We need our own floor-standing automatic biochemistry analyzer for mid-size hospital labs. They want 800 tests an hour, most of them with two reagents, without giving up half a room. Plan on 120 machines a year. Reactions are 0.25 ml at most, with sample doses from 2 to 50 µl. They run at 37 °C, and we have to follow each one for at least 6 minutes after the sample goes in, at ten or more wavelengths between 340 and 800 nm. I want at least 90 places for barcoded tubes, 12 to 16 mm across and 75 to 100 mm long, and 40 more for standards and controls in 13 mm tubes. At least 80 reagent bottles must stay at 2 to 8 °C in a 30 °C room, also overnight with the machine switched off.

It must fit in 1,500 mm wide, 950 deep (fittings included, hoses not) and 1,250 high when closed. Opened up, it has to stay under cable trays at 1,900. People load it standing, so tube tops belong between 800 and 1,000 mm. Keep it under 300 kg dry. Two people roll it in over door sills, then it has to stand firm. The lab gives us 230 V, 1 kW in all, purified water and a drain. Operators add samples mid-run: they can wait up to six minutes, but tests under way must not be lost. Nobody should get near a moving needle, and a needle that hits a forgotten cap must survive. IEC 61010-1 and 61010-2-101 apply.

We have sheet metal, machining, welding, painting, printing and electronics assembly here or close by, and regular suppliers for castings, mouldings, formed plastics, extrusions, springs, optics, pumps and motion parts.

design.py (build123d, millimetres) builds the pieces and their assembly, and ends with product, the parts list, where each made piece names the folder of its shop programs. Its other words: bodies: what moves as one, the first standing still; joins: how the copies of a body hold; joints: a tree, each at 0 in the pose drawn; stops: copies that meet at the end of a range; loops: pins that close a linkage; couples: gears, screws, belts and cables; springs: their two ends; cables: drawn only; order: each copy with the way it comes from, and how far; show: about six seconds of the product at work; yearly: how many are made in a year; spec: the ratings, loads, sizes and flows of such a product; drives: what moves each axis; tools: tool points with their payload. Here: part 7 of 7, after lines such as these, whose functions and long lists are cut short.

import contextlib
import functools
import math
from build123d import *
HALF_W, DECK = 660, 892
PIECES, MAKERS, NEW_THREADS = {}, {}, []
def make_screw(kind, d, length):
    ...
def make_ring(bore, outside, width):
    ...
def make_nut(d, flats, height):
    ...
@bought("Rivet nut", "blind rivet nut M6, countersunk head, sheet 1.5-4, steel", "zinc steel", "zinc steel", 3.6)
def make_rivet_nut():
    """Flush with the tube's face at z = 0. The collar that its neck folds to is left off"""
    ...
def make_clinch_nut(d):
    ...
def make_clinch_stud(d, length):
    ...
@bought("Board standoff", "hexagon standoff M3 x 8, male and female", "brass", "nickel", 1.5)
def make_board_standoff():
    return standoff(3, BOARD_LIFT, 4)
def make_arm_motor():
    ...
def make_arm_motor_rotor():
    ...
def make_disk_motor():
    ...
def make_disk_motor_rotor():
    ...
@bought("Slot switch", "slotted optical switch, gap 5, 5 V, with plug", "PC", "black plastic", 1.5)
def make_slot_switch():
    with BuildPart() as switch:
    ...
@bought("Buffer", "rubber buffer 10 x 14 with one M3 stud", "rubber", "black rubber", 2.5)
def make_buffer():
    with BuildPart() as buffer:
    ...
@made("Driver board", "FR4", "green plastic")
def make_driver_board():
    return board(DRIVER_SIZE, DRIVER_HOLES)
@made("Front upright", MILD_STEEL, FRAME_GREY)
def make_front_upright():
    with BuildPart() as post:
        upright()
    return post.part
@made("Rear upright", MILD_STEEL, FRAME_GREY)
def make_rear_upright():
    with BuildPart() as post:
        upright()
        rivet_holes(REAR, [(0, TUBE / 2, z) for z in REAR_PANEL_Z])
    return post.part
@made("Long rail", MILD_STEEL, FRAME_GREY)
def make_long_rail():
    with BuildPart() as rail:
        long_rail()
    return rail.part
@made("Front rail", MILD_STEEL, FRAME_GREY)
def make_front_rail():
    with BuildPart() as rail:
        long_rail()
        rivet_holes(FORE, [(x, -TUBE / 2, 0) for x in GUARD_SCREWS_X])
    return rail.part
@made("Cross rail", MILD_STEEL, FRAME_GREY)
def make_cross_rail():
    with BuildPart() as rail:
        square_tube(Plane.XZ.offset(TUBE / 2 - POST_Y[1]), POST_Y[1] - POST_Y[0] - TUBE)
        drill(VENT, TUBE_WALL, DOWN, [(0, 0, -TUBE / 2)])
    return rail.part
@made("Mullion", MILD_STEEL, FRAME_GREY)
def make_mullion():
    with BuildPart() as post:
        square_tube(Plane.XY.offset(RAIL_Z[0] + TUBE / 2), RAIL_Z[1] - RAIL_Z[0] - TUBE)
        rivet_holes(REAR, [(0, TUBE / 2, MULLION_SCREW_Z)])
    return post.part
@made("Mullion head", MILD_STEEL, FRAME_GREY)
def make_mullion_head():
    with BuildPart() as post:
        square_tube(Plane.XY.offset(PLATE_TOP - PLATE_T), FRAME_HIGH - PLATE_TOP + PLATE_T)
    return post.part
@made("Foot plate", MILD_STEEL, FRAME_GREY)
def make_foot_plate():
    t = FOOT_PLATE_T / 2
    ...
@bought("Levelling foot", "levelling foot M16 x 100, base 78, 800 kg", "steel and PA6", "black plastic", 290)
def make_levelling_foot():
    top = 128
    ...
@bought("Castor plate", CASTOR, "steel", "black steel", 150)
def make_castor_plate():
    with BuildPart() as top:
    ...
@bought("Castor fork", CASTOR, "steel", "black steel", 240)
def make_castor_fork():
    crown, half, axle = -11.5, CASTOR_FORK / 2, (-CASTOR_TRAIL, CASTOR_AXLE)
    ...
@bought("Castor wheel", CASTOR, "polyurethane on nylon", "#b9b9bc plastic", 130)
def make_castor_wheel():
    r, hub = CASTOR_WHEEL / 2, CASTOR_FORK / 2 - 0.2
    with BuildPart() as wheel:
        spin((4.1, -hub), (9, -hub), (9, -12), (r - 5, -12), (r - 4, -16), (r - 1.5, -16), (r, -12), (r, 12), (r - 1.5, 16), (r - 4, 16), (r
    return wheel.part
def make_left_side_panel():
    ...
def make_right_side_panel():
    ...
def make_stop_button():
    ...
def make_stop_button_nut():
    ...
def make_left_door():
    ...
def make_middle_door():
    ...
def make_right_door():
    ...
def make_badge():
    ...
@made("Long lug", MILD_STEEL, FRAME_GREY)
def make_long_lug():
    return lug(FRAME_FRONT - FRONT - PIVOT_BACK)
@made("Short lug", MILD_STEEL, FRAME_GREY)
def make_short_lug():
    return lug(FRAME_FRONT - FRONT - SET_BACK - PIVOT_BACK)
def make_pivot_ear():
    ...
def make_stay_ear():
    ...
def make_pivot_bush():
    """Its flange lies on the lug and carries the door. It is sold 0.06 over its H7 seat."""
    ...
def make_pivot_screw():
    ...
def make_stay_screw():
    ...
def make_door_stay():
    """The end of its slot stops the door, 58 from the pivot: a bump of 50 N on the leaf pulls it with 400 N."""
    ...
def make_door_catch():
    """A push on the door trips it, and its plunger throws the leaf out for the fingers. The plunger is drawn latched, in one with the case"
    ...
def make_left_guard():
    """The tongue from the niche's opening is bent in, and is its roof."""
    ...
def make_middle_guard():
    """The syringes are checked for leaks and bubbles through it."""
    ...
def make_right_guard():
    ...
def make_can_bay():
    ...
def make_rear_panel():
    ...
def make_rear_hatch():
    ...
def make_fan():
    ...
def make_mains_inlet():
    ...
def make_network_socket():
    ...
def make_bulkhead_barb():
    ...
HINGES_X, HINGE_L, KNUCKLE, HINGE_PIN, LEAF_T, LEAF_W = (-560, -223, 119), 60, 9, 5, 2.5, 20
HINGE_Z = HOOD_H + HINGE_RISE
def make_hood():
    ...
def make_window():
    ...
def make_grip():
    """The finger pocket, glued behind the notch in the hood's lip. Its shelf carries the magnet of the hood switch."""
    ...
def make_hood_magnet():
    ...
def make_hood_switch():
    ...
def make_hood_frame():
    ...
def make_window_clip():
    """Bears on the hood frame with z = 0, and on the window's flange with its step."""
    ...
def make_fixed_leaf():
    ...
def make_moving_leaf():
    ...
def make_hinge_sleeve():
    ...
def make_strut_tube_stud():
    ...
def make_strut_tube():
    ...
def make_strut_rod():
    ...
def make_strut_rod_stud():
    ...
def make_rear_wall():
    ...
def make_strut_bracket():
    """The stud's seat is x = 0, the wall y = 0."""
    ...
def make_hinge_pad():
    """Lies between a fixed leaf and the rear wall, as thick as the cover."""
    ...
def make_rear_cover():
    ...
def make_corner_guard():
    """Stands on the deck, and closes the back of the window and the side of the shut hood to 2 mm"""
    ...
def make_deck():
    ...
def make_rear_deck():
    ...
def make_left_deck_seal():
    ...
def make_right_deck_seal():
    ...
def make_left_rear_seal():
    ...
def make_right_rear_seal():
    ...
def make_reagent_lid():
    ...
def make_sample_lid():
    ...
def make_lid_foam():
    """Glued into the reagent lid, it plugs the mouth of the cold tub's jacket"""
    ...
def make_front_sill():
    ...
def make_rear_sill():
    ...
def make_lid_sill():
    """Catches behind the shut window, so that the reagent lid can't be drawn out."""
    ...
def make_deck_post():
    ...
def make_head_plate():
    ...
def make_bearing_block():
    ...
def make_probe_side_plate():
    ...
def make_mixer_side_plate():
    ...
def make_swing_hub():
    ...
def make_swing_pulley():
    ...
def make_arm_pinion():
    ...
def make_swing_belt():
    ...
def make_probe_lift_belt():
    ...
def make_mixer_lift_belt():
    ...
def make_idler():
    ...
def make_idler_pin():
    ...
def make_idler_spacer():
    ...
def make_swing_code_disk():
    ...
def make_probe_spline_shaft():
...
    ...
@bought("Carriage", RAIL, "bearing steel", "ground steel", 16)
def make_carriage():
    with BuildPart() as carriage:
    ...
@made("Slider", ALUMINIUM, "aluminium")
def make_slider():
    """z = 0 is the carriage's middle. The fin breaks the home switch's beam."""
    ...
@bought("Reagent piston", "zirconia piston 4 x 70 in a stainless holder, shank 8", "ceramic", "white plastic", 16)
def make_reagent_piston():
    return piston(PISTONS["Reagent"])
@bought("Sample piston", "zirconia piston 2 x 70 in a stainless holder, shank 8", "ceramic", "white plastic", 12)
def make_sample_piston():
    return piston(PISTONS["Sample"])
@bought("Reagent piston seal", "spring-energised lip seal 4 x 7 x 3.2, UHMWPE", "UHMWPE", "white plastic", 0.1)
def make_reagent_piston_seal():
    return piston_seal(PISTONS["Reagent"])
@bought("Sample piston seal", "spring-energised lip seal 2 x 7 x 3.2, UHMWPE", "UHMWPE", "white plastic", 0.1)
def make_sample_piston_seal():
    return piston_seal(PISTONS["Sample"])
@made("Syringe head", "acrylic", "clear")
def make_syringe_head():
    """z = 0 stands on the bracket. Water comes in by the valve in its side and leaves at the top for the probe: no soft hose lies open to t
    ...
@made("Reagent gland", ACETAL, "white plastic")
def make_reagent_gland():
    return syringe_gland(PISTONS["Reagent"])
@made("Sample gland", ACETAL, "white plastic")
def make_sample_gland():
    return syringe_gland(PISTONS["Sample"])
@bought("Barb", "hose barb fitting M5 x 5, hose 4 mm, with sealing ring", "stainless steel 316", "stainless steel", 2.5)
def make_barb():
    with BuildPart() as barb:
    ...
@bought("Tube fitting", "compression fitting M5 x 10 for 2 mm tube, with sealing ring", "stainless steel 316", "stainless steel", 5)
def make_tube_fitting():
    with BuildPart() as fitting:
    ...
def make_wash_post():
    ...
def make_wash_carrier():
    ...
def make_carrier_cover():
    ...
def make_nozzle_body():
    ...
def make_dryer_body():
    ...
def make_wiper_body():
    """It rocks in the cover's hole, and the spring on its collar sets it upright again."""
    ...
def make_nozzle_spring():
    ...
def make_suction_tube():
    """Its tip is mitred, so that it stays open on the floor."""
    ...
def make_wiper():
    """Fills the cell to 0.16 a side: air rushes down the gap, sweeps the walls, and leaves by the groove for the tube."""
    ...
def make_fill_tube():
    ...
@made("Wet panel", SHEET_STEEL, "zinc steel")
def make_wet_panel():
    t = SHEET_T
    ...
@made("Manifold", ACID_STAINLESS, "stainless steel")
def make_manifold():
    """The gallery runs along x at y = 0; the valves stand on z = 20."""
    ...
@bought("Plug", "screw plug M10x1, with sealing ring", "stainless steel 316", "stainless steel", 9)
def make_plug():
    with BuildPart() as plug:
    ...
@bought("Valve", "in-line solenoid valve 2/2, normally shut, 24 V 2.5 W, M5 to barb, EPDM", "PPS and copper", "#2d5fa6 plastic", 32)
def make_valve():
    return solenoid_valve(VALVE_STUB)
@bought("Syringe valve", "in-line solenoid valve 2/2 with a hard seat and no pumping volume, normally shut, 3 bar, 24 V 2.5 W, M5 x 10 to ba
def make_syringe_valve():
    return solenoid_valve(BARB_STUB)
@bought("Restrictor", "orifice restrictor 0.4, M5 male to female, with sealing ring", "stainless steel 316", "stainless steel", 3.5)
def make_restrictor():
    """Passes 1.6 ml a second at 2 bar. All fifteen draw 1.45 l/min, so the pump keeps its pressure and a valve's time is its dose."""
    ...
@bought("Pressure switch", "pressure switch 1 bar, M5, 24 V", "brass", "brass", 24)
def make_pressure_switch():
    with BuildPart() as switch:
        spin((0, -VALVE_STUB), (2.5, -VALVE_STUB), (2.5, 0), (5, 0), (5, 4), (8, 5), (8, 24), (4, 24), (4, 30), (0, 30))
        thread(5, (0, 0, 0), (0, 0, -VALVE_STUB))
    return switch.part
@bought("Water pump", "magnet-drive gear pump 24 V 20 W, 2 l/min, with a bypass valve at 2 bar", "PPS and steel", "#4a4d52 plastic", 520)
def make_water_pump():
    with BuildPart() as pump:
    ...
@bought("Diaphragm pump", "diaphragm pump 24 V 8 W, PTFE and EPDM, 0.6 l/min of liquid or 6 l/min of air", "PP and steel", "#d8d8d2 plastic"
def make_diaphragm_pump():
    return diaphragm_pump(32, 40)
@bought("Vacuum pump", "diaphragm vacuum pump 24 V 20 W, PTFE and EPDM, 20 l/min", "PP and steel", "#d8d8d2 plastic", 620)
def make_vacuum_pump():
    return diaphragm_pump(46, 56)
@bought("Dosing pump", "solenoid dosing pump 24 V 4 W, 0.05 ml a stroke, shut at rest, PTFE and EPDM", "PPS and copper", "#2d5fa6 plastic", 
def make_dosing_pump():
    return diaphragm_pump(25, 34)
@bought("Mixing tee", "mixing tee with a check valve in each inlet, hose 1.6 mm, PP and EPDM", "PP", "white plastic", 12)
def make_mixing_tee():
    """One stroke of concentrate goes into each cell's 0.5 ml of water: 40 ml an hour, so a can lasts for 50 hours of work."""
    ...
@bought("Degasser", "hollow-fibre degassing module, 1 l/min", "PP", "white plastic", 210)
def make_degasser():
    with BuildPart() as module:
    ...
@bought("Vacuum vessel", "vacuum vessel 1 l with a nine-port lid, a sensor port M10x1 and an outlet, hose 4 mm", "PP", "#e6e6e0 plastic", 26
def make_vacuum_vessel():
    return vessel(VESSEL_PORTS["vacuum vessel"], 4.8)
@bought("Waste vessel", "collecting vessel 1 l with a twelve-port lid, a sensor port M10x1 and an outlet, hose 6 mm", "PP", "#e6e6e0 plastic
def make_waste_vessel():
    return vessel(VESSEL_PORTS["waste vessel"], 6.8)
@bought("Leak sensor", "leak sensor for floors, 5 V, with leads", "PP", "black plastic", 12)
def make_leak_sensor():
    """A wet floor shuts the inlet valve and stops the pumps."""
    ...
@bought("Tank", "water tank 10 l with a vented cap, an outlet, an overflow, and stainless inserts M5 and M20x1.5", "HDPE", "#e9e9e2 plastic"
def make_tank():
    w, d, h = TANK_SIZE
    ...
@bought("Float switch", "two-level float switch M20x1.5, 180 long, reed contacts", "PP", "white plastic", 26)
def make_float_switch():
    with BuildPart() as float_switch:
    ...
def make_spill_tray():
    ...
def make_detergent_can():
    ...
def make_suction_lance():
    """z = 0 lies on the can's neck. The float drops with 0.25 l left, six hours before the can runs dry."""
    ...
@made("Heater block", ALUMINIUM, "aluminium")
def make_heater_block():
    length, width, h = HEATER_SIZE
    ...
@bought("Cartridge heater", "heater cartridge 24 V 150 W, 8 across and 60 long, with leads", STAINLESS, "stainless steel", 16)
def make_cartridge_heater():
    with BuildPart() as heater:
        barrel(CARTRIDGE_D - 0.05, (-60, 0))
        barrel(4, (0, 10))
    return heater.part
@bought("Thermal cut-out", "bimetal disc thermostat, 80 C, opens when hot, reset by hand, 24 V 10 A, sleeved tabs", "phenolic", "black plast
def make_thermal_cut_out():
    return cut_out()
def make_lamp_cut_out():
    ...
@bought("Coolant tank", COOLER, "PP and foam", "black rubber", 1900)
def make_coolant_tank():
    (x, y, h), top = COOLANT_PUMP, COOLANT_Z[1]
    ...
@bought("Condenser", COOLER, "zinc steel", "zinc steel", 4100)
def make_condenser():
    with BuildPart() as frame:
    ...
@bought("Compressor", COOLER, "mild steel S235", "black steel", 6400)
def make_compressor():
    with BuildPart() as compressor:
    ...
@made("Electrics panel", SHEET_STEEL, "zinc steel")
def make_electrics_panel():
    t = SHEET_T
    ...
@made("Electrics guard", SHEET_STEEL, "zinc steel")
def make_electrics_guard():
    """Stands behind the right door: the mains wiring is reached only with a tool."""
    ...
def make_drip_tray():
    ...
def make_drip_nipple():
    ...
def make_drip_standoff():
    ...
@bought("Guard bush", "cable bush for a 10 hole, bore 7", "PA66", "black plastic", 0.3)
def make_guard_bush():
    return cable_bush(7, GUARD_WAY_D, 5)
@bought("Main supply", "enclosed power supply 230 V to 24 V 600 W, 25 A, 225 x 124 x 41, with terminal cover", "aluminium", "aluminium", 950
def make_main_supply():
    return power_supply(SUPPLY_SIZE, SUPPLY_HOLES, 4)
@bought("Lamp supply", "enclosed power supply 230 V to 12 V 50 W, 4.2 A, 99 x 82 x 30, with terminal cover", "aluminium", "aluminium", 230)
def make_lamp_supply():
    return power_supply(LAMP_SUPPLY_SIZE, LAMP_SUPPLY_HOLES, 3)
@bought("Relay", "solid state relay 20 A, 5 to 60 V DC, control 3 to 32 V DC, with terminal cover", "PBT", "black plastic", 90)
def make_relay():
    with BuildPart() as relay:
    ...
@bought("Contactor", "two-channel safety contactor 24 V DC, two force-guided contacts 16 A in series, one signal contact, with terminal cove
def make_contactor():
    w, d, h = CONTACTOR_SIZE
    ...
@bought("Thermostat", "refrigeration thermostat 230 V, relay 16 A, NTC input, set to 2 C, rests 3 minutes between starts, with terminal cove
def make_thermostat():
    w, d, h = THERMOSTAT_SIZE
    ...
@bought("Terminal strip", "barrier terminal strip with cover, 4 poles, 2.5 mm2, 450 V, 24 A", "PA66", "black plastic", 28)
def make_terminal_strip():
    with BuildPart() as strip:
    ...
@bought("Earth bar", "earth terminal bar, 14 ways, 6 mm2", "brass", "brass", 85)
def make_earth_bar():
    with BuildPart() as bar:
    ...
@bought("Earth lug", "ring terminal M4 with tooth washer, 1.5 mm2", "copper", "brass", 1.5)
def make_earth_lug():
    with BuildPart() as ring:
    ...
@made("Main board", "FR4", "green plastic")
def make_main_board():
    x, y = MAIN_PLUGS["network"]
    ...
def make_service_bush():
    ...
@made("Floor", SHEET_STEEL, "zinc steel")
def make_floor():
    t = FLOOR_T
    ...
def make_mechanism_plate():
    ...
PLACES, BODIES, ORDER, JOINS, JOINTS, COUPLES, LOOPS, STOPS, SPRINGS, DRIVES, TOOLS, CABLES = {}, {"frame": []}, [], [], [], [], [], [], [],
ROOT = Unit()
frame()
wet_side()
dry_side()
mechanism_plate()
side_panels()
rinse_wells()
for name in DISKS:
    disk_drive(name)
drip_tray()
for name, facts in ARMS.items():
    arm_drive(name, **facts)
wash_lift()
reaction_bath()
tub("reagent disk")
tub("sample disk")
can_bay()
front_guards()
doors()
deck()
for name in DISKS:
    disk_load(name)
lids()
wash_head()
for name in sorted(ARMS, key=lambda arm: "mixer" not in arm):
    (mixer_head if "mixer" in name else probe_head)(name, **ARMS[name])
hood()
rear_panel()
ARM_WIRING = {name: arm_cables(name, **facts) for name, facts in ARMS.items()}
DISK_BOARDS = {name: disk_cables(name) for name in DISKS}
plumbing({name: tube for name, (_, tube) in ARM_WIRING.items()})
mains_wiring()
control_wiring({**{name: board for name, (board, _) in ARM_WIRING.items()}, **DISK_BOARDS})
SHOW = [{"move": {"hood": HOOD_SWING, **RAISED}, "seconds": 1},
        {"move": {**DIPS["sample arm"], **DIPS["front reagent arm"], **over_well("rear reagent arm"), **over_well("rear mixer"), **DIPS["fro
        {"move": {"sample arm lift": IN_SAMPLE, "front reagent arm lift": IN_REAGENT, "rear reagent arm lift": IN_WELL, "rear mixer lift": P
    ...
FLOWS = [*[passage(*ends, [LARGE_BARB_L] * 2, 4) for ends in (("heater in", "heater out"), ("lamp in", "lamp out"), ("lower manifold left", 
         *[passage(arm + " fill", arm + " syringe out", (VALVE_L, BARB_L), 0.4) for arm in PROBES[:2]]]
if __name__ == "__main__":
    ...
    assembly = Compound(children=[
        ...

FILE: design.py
        *[at * make_screw("Button", 4, 6) for at in PLACES["Button screw M4x6"]],  # Button screw M4x6
        *[at * make_mechanism_plate() for at in PLACES["Mechanism plate"]],  # Mechanism plate
        *[at * make_service_bush() for at in PLACES["Service bush"]],  # Service bush
        *[at * make_screw("Cap", 6, 30) for at in PLACES["Cap screw M6x30"]],  # Cap screw M6x30
        *[at * make_left_side_panel() for at in PLACES["Left side panel"]],  # Left side panel
        *[at * make_ring(5, 7.1, 28.0) for at in PLACES["Clinch standoff M5x28"]],  # Clinch standoff M5x28
        *[at * make_screw("Cap", 5, 12) for at in PLACES["Cap screw M5x12"]],  # Cap screw M5x12
        *[at * make_right_side_panel() for at in PLACES["Right side panel"]],  # Right side panel
        *[at * make_stop_button() for at in PLACES["Stop button"]],  # Stop button
        *[at * make_stop_button_nut() for at in PLACES["Stop button nut"]],  # Stop button nut
        *[at * make_well_pipe() for at in PLACES["Well pipe"]],  # Well pipe
        *[at * make_nut(8, 13, 4) for at in PLACES["Thin nut M8x1"]],  # Thin nut M8x1
        *[at * make_rinse_well() for at in PLACES["Rinse well"]],  # Rinse well
        *[at * make_spindle_housing() for at in PLACES["Spindle housing"]],  # Spindle housing
        *[at * make_ring(20, 27, 12) for at in PLACES["Bearing 6004 inner ring"]],  # Bearing 6004 inner ring
        *[at * make_ring(27.3, 42, 12) for at in PLACES["Bearing 6004 outer ring"]],  # Bearing 6004 outer ring
        *[at * make_spindle_spacer() for at in PLACES["Spindle spacer"]],  # Spindle spacer
        *[at * make_rotor_spindle() for at in PLACES["Rotor spindle"]],  # Rotor spindle
        *[at * make_key() for at in PLACES["Key"]],  # Key
        *[at * make_screw("Cap", 5, 16) for at in PLACES["Cap screw M5x16"]],  # Cap screw M5x16
        *[at * make_disk_pulley() for at in PLACES["Disk pulley"]],  # Disk pulley
        *[at * make_disk_code_wheel() for at in PLACES["Disk code wheel"]],  # Disk code wheel
        *[at * make_screw("Button", 3, 5) for at in PLACES["Button screw M3x5"]],  # Button screw M3x5
        *[at * make_nut(20, 30, 10) for at in PLACES["Thin nut M20x1"]],  # Thin nut M20x1
        *[at * make_switch_angle() for at in PLACES["Switch angle"]],  # Switch angle
        *[at * make_motor_standoff() for at in PLACES["Motor standoff"]],  # Motor standoff
        *[at * make_motor_plate() for at in PLACES["Motor plate"]],  # Motor plate
        *[at * make_disk_motor() for at in PLACES["Disk motor"]],  # Disk motor
        *[at * make_disk_motor_rotor() for at in PLACES["Disk motor rotor"]],  # Disk motor rotor
        *[at * make_disk_pinion() for at in PLACES["Disk pinion"]],  # Disk pinion
        *[at * make_screw("Set", 3, 5) for at in PLACES["Set screw M3x5"]],  # Set screw M3x5
        *[at * make_screw("Cap", 4, 10) for at in PLACES["Cap screw M4x10"]],  # Cap screw M4x10
        *[at * make_screw("Button", 4, 12) for at in PLACES["Button screw M4x12"]],  # Button screw M4x12
        *[at * make_disk_belt() for at in PLACES["Disk belt"]],  # Disk belt
        *[at * make_tray_spindle() for at in PLACES["Tray spindle"]],  # Tray spindle
        *[at * make_drip_standoff() for at in PLACES["Drip standoff"]],  # Drip standoff
        *[at * make_drip_tray() for at in PLACES["Drip tray"]],  # Drip tray
        *[at * make_drip_nipple() for at in PLACES["Drip nipple"]],  # Drip nipple
        *[at * make_bearing_block() for at in PLACES["Bearing block"]],  # Bearing block
        *[at * make_ring(25, 28.8, 7) for at in PLACES["Bearing 6805 inner ring"]],  # Bearing 6805 inner ring
        *[at * make_ring(29.1, 37, 7) for at in PLACES["Bearing 6805 outer ring"]],  # Bearing 6805 outer ring
        *[at * make_spring_post() for at in PLACES["Spring post"]],  # Spring post
        *[at * make_swing_hub() for at in PLACES["Swing hub"]],  # Swing hub
        *[at * make_swing_code_disk() for at in PLACES["Swing code disk"]],  # Swing code disk
        *[at * make_probe_side_plate() for at in PLACES["Probe side plate"]],  # Probe side plate
        *[at * make_arm_motor() for at in PLACES["Arm motor"]],  # Arm motor
        *[at * make_arm_motor_rotor() for at in PLACES["Arm motor rotor"]],  # Arm motor rotor
        *[at * make_arm_pinion() for at in PLACES["Arm pinion"]],  # Arm pinion
        *[at * make_screw("Cap", 3, 8) for at in PLACES["Cap screw M3x8"]],  # Cap screw M3x8
        *[at * make_idler_spacer() for at in PLACES["Idler spacer"]],  # Idler spacer
        *[at * make_idler() for at in PLACES["Idler"]],  # Idler
        *[at * make_idler_pin() for at in PLACES["Idler pin"]],  # Idler pin
        *[at * make_head_plate() for at in PLACES["Head plate"]],  # Head plate
        *[at * make_screw("Button", 3, 10) for at in PLACES["Button screw M3x10"]],  # Button screw M3x10
        *[at * make_swing_pulley() for at in PLACES["Swing pulley"]],  # Swing pulley
        *[at * make_swing_belt() for at in PLACES["Swing belt"]],  # Swing belt
        *[at * make_foot_block() for at in PLACES["Foot block"]],  # Foot block
        *[at * make_ring(10, 12.9, 5) for at in PLACES["Bearing 6800 inner ring"]],  # Bearing 6800 inner ring
        *[at * make_ring(13.200000000000001, 19, 5) for at in PLACES["Bearing 6800 outer ring"]],  # Bearing 6800 outer ring
        *[at * make_foot_retainer() for at in PLACES["Foot retainer"]],  # Foot retainer
        *[at * make_guide_roller() for at in PLACES["Guide roller"]],  # Guide roller
        *[at * make_spring_hanger() for at in PLACES["Spring hanger"]],  # Spring hanger
        *[at * make_screw("Button", 3, 14) for at in PLACES["Button screw M3x14"]],  # Button screw M3x14
        *[at * make_probe_spline_nut() for at in PLACES["Probe spline nut"]],  # Probe spline nut
        *[at * make_probe_spline_shaft() for at in PLACES["Probe spline shaft"]],  # Probe spline shaft
        *[at * make_screw("Set", 4, 10) for at in PLACES["Set screw M4x10"]],  # Set screw M4x10
        *[at * make_foot_sleeve() for at in PLACES["Foot sleeve"]],  # Foot sleeve
        *[at * make_nut(10, 16, 5) for at in PLACES["Thin nut M10x0.75"]],  # Thin nut M10x0.75
        *[at * make_probe_lift_belt() for at in PLACES["Probe lift belt"]],  # Probe lift belt
        *[at * make_belt_clamp() for at in PLACES["Belt clamp"]],  # Belt clamp
        *[at * make_balance_spring() for at in PLACES["Balance spring"]],  # Balance spring
        *[at * make_screw("Cap", 4, 12) for at in PLACES["Cap screw M4x12"]],  # Cap screw M4x12
        *[at * make_mixer_side_plate() for at in PLACES["Mixer side plate"]],  # Mixer side plate
        *[at * make_mixer_spline_nut() for at in PLACES["Mixer spline nut"]],  # Mixer spline nut
        *[at * make_mixer_spline_shaft() for at in PLACES["Mixer spline shaft"]],  # Mixer spline shaft
        *[at * make_mixer_lift_belt() for at in PLACES["Mixer lift belt"]],  # Mixer lift belt
        *[at * make_wash_lead_nut() for at in PLACES["Wash lead nut"]],  # Wash lead nut

        *[at * make_wash_motor() for at in PLACES["Wash motor"]],  # Wash motor
        *[at * make_wash_lead_screw() for at in PLACES["Wash lead screw"]],  # Wash lead screw
        *[at * make_wash_post() for at in PLACES["Wash post"]],  # Wash post
        *[at * make_ring(4.3, 12, 1.6) for at in PLACES["Large washer M4"]],  # Large washer M4
        *[at * make_bath_post() for at in PLACES["Bath post"]],  # Bath post
        *[at * make_bath() for at in PLACES["Bath"]],  # Bath
        *[at * make_bath_window() for at in PLACES["Bath window"]],  # Bath window
        *[at * make_overflow_pipe() for at in PLACES["Overflow pipe"]],  # Overflow pipe
        *[at * make_nut(10, 16, 5) for at in PLACES["Thin nut M10x1"]],  # Thin nut M10x1
        *[at * make_thermistor() for at in PLACES["Thermistor"]],  # Thermistor
        *[at * make_nut(5, 8, 2.5) for at in PLACES["Thin nut M5"]],  # Thin nut M5
        *[at * make_screw("Cap", 4, 16) for at in PLACES["Cap screw M4x16"]],  # Cap screw M4x16
        *[at * make_lamp_house() for at in PLACES["Lamp house"]],  # Lamp house
        *[at * make_lamp_lens() for at in PLACES["Lamp lens"]],  # Lamp lens
        *[at * make_lamp() for at in PLACES["Lamp"]],  # Lamp
        *[at * make_lamp_cut_out() for at in PLACES["Lamp cut-out"]],  # Lamp cut-out
        *[at * make_screw("Button", 4, 45) for at in PLACES["Button screw M4x45"]],  # Button screw M4x45
        *[at * make_photometer_body() for at in PLACES["Photometer body"]],  # Photometer body
        *[at * make_grommet() for at in PLACES["Grommet"]],  # Grommet
        *[at * make_slit() for at in PLACES["Slit"]],  # Slit
        *[at * make_field_lens() for at in PLACES["Field lens"]],  # Field lens
        *[at * make_grating() for at in PLACES["Grating"]],  # Grating
        *[at * make_photometer_board() for at in PLACES["Photometer board"]],  # Photometer board
        *[at * make_diode_array() for at in PLACES["Diode array"]],  # Diode array
        *[at * make_photometer_lid() for at in PLACES["Photometer lid"]],  # Photometer lid
        *[at * make_cold_post() for at in PLACES["Cold post"]],  # Cold post
        *[at * make_tub_post() for at in PLACES["Tub post"]],  # Tub post
        *[at * make_cold_tub() for at in PLACES["Cold tub"]],  # Cold tub
        *[at * make_standpipe() for at in PLACES["Standpipe"]],  # Standpipe
        *[at * make_tub_drain() for at in PLACES["Tub drain"]],  # Tub drain
        *[at * make_cooling_coil() for at in PLACES["Cooling coil"]],  # Cooling coil
        *[at * make_tub_sensor() for at in PLACES["Tub sensor"]],  # Tub sensor
        *[at * make_foam_jacket() for at in PLACES["Foam jacket"]],  # Foam jacket
        *[at * make_tub_pane() for at in PLACES["Tub pane"]],  # Tub pane
        *[at * make_foam_floor() for at in PLACES["Foam floor"]],  # Foam floor
        *[at * make_drain_sleeve() for at in PLACES["Drain sleeve"]],  # Drain sleeve
        *[at * make_leg_sleeve() for at in PLACES["Leg sleeve"]],  # Leg sleeve
        *[at * make_barcode_reader() for at in PLACES["Barcode reader"]],  # Barcode reader
        *[at * make_reader_post() for at in PLACES["Reader post"]],  # Reader post
        *[at * make_sample_tub() for at in PLACES["Sample tub"]],  # Sample tub
        *[at * make_can_bay() for at in PLACES["Can bay"]],  # Can bay
        *[at * make_spill_tray() for at in PLACES["Spill tray"]],  # Spill tray
        *[at * make_detergent_can() for at in PLACES["Detergent can"]],  # Detergent can
        *[at * make_suction_lance() for at in PLACES["Suction lance"]],  # Suction lance
        *[at * make_left_guard() for at in PLACES["Left guard"]],  # Left guard
        *[at * make_middle_guard() for at in PLACES["Middle guard"]],  # Middle guard
        *[at * make_right_guard() for at in PLACES["Right guard"]],  # Right guard
        *[at * make_door_catch() for at in PLACES["Door catch"]],  # Door catch
        *[at * make_left_door() for at in PLACES["Left door"]],  # Left door
        *[at * make_pivot_ear() for at in PLACES["Pivot ear"]],  # Pivot ear
        *[at * make_stay_ear() for at in PLACES["Stay ear"]],  # Stay ear
        *[at * make_pivot_bush() for at in PLACES["Pivot bush"]],  # Pivot bush
        *[at * make_door_stay() for at in PLACES["Door stay"]],  # Door stay
        *[at * make_stay_screw() for at in PLACES["Stay screw"]],  # Stay screw
        *[at * make_badge() for at in PLACES["Badge"]],  # Badge
        *[at * make_pivot_screw() for at in PLACES["Pivot screw"]],  # Pivot screw
        *[at * make_middle_door() for at in PLACES["Middle door"]],  # Middle door
        *[at * make_right_door() for at in PLACES["Right door"]],  # Right door
        *[at * make_deck_post() for at in PLACES["Deck post"]],  # Deck post
        *[at * make_rear_deck() for at in PLACES["Rear deck"]],  # Rear deck
        *[at * make_left_rear_seal() for at in PLACES["Left rear seal"]],  # Left rear seal
        *[at * make_right_rear_seal() for at in PLACES["Right rear seal"]],  # Right rear seal
        *[at * make_deck() for at in PLACES["Deck"]],  # Deck
        *[at * make_left_deck_seal() for at in PLACES["Left deck seal"]],  # Left deck seal
        *[at * make_right_deck_seal() for at in PLACES["Right deck seal"]],  # Right deck seal
        *[at * make_front_sill() for at in PLACES["Front sill"]],  # Front sill
        *[at * make_rear_sill() for at in PLACES["Rear sill"]],  # Rear sill
        *[at * make_hood_switch() for at in PLACES["Hood switch"]],  # Hood switch
        *[at * make_screw("Sunk", 4, 12) for at in PLACES["Sunk screw M4x12"]],  # Sunk screw M4x12
        *[at * make_corner_guard() for at in PLACES["Corner guard"]],  # Corner guard
        *[at * make_screw("Button", 4, 16) for at in PLACES["Button screw M4x16"]],  # Button screw M4x16
        *[at * make_disk_hub() for at in PLACES["Disk hub"]],  # Disk hub
        *[at * make_dowel(4, 12) for at in PLACES["Dowel 4x12"]],  # Dowel 4x12
        *[at * make_screw("Set", 5, 10) for at in PLACES["Set screw M5x10"]],  # Set screw M5x10
        *[at * make_rotor() for at in PLACES["Rotor"]],  # Rotor
        *[at * make_cuvette_segment() for at in PLACES["Cuvette segment"]],  # Cuvette segment
        *[at * make_thumb_screw() for at in PLACES["Thumb screw"]],  # Thumb screw
        *[at * make_disk_knob() for at in PLACES["Disk knob"]],  # Disk knob
        *[at * make_reagent_tray_floor() for at in PLACES["Reagent tray floor"]],  # Reagent tray floor
        *[at * make_reagent_tray_standoff() for at in PLACES["Reagent tray standoff"]],  # Reagent tray standoff
        *[at * make_reagent_tray() for at in PLACES["Reagent tray"]],  # Reagent tray
        *[at * make_outer_bottle() for at in PLACES["Outer bottle"]],  # Outer bottle
        *[at * make_inner_bottle() for at in PLACES["Inner bottle"]],  # Inner bottle
        *[at * make_sample_tray_floor() for at in PLACES["Sample tray floor"]],  # Sample tray floor
        *[at * make_sample_tray_standoff() for at in PLACES["Sample tray standoff"]],  # Sample tray standoff
        *[at * make_sample_rack() for at in PLACES["Sample rack"]],  # Sample rack
        *[at * make_sample_tray() for at in PLACES["Sample tray"]],  # Sample tray
        *[at * make_sample_tube() for at in PLACES["Sample tube"]],  # Sample tube
        *[at * make_sample_lid() for at in PLACES["Sample lid"]],  # Sample lid
        *[at * make_reagent_lid() for at in PLACES["Reagent lid"]],  # Reagent lid
        *[at * make_lid_foam() for at in PLACES["Lid foam"]],  # Lid foam
        *[at * make_lid_sill() for at in PLACES["Lid sill"]],  # Lid sill
        *[at * make_wash_carrier() for at in PLACES["Wash carrier"]],  # Wash carrier
        *[at * make_nozzle_body() for at in PLACES["Nozzle body"]],  # Nozzle body
        *[at * make_suction_tube() for at in PLACES["Suction tube"]],  # Suction tube
        *[at * make_fill_tube() for at in PLACES["Fill tube"]],  # Fill tube
        *[at * make_nozzle_spring() for at in PLACES["Nozzle spring"]],  # Nozzle spring
        *[at * make_dryer_body() for at in PLACES["Dryer body"]],  # Dryer body
        *[at * make_wiper_body() for at in PLACES["Wiper body"]],  # Wiper body
        *[at * make_wiper() for at in PLACES["Wiper"]],  # Wiper
        *[at * make_carrier_cover() for at in PLACES["Carrier cover"]],  # Carrier cover
        *[at * make_mixer_beam() for at in PLACES["Mixer beam"]],  # Mixer beam
        *[at * make_beam_bush() for at in PLACES["Beam bush"]],  # Beam bush
        *[at * make_stir_motor() for at in PLACES["Stir motor"]],  # Stir motor
        *[at * make_stir_motor_rotor() for at in PLACES["Stir motor rotor"]],  # Stir motor rotor
        *[at * make_screw("Cap", 2, 6) for at in PLACES["Cap screw M2x6"]],  # Cap screw M2x6
        *[at * make_paddle_coupling() for at in PLACES["Paddle coupling"]],  # Paddle coupling
        *[at * make_screw("Set", 2, 3) for at in PLACES["Set screw M2x3"]],  # Set screw M2x3
        *[at * make_paddle() for at in PLACES["Paddle"]],  # Paddle
        *[at * make_mixer_shell() for at in PLACES["Mixer shell"]],  # Mixer shell
        *[at * make_mixer_cover() for at in PLACES["Mixer cover"]],  # Mixer cover
        *[at * make_screw("Tapping", 2.9, 13) for at in PLACES["Tapping screw 2.9x13"]],  # Tapping screw 2.9x13
        *[at * make_screw("Set", 4, 6) for at in PLACES["Set screw M4x6"]],  # Set screw M4x6
        *[at * make_probe_beam() for at in PLACES["Probe beam"]],  # Probe beam
        *[at * make_probe_guide() for at in PLACES["Probe guide"]],  # Probe guide
        *[at * make_probe_board() for at in PLACES["Probe board"]],  # Probe board
        *[at * make_crash_spring() for at in PLACES["Crash spring"]],  # Crash spring
        *[at * make_needle_holder() for at in PLACES["Needle holder"]],  # Needle holder
        *[at * make_sample_needle() for at in PLACES["Sample needle"]],  # Sample needle
        *[at * make_crash_flag() for at in PLACES["Crash flag"]],  # Crash flag
        *[at * make_needle_union() for at in PLACES["Needle union"]],  # Needle union
        *[at * make_probe_shell() for at in PLACES["Probe shell"]],  # Probe shell
        *[at * make_probe_cover() for at in PLACES["Probe cover"]],  # Probe cover
        *[at * make_reagent_needle() for at in PLACES["Reagent needle"]],  # Reagent needle
        *[at * make_rear_wall() for at in PLACES["Rear wall"]],  # Rear wall
        *[at * make_hood() for at in PLACES["Hood"]],  # Hood
        *[at * make_grip() for at in PLACES["Grip"]],  # Grip
        *[at * make_hood_magnet() for at in PLACES["Hood magnet"]],  # Hood magnet
        *[at * make_window() for at in PLACES["Window"]],  # Window
        *[at * make_hood_frame() for at in PLACES["Hood frame"]],  # Hood frame
        *[at * make_clinch_nut(6) for at in PLACES["Clinch nut M6"]],  # Clinch nut M6
        *[at * make_clinch_stud(4, 18) for at in PLACES["Clinch stud M4x18"]],  # Clinch stud M4x18
        *[at * make_window_clip() for at in PLACES["Window clip"]],  # Window clip
        *[at * make_ring(6.4, 18, 1.6) for at in PLACES["Large washer M6"]],  # Large washer M6
        *[at * make_strut_tube_stud() for at in PLACES["Strut tube stud"]],  # Strut tube stud
        *[at * make_strut_tube() for at in PLACES["Strut tube"]],  # Strut tube
        *[at * make_strut_rod() for at in PLACES["Strut rod"]],  # Strut rod
        *[at * make_strut_rod_stud() for at in PLACES["Strut rod stud"]],  # Strut rod stud
        *[at * make_strut_bracket() for at in PLACES["Strut bracket"]],  # Strut bracket
        *[at * make_hinge_pad() for at in PLACES["Hinge pad"]],  # Hinge pad
        *[at * make_hinge_sleeve() for at in PLACES["Hinge sleeve"]],  # Hinge sleeve
        *[at * make_fixed_leaf() for at in PLACES["Fixed leaf"]],  # Fixed leaf
        *[at * make_moving_leaf() for at in PLACES["Moving leaf"]],  # Moving leaf
        *[at * make_rear_cover() for at in PLACES["Rear cover"]],  # Rear cover
        *[at * make_rear_panel() for at in PLACES["Rear panel"]],  # Rear panel
        *[at * make_fan() for at in PLACES["Fan"]],  # Fan
        *[at * make_screw("Tapping", 4.8, 13) for at in PLACES["Tapping screw 4.8x13"]],  # Tapping screw 4.8x13
        *[at * make_mains_inlet() for at in PLACES["Mains inlet"]],  # Mains inlet
        *[at * make_screw("Tapping", 2.9, 9.5) for at in PLACES["Tapping screw 2.9x9.5"]],  # Tapping screw 2.9x9.5
        *[at * make_network_socket() for at in PLACES["Network socket"]],  # Network socket
        *[at * make_bulkhead_barb() for at in PLACES["Bulkhead barb"]],  # Bulkhead barb
        *[at * make_rear_hatch() for at in PLACES["Rear hatch"]],  # Rear hatch
    ])

product = {
    "name": "Clinical chemistry analyzer", "yearly": 120, "pieces": {name: PIECES[name] for name in PLACES}, "bodies": BODIES, "joins": JOINS, "joints": JOINTS, "couples": COUPLES,
    "loops": LOOPS, "stops": STOPS, "springs": SPRINGS, "drives": DRIVES, "tools": TOOLS, "order": ORDER, "show": SHOW,
    "spec": {"size": [2 * HALF_W, None, DECK + HINGE_Z + KNUCKLE / 2], "volts": 230, "watts": 1000, "hot": {"Cartridge heater-1": 70}, "flows": FLOWS,
             "grams": 250000},
    # 230 V, main inlet with switch and fuse T6.3 A: terminal strip and both supplies. All single mains cores lie behind the screwed guard.
    # 230 V, cooler inlet with its own switch and fuse T3.15 A: the thermostat, and from it by sheathed cables the coolant pump, which always runs, and the compressor with its fan (0.6 A). They run with the main switch off.
    # Earth bar: both inlets, supplies, chiller, electrics panel with floor and frame, guard, mechanism plate, doors, side panels and rear panel, each by its own wire.
    # 12 V 4.2 A, lamp supply: the halogen lamp, 1.7 A, behind its relay and its 55 C cut-out.
    # 24 V 25 A, main supply: the bath heater, 6.3 A, behind its relay and its 80 C cut-out; and the main board, which loops the motors' share through the two contactors.
    #   Three bus cables (24 V, 0 V, RS-485, halt; 0.75 mm2, 10 A plugs), each behind a 7.5 A fuse, run through ten driver boards: arms 5 A, tray disks 2 A, and ring, washer and syringes 3 A.
    #   Each driver board has two stages of 2 A for motors of 1.7 and 2 A. Arm boards: swing and lift motor, their two slot switches, and the head cable (probe board or stir motor, 12 V by PWM).
    #   Disk boards: one motor and its slot switch. Linear boards: two screw motors and their home switches each. There are no brakes.
    #   Main board outputs, behind a fourth fuse: 17 valves (0.1 A each; the two that dilute the detergents open with two of the rinses), water, bath and vacuum pump (0.85 A), 2 diaphragm pumps (0.35 A), 2 dosing pumps and fan (0.17 A), tub pane, the lamp's relay.
    # 5 V, a converter of 1 A on the main board and one of 0.5 A on each driver board: logic, slot switches, barcode readers, bath and tub thermistor, float, pressure and three level switches,
    #   leak sensor, the floats of both detergent cans, the heater's relay.
    # The stop button lies in both channels of the first contactor: pressed, or with a broken lead, it takes the power from every motor.
    # The hood switch lies in both channels of the second: an open hood takes it from the five arms, their stirrers, and the sample and reagent disks. Ring.
    #   To load during a run the operator asks for a pause: no new test starts, and within 5 minutes every cuvette has had its doses. The hood is then opened, and the arms home again when it is shut.
    "cables": CABLES}
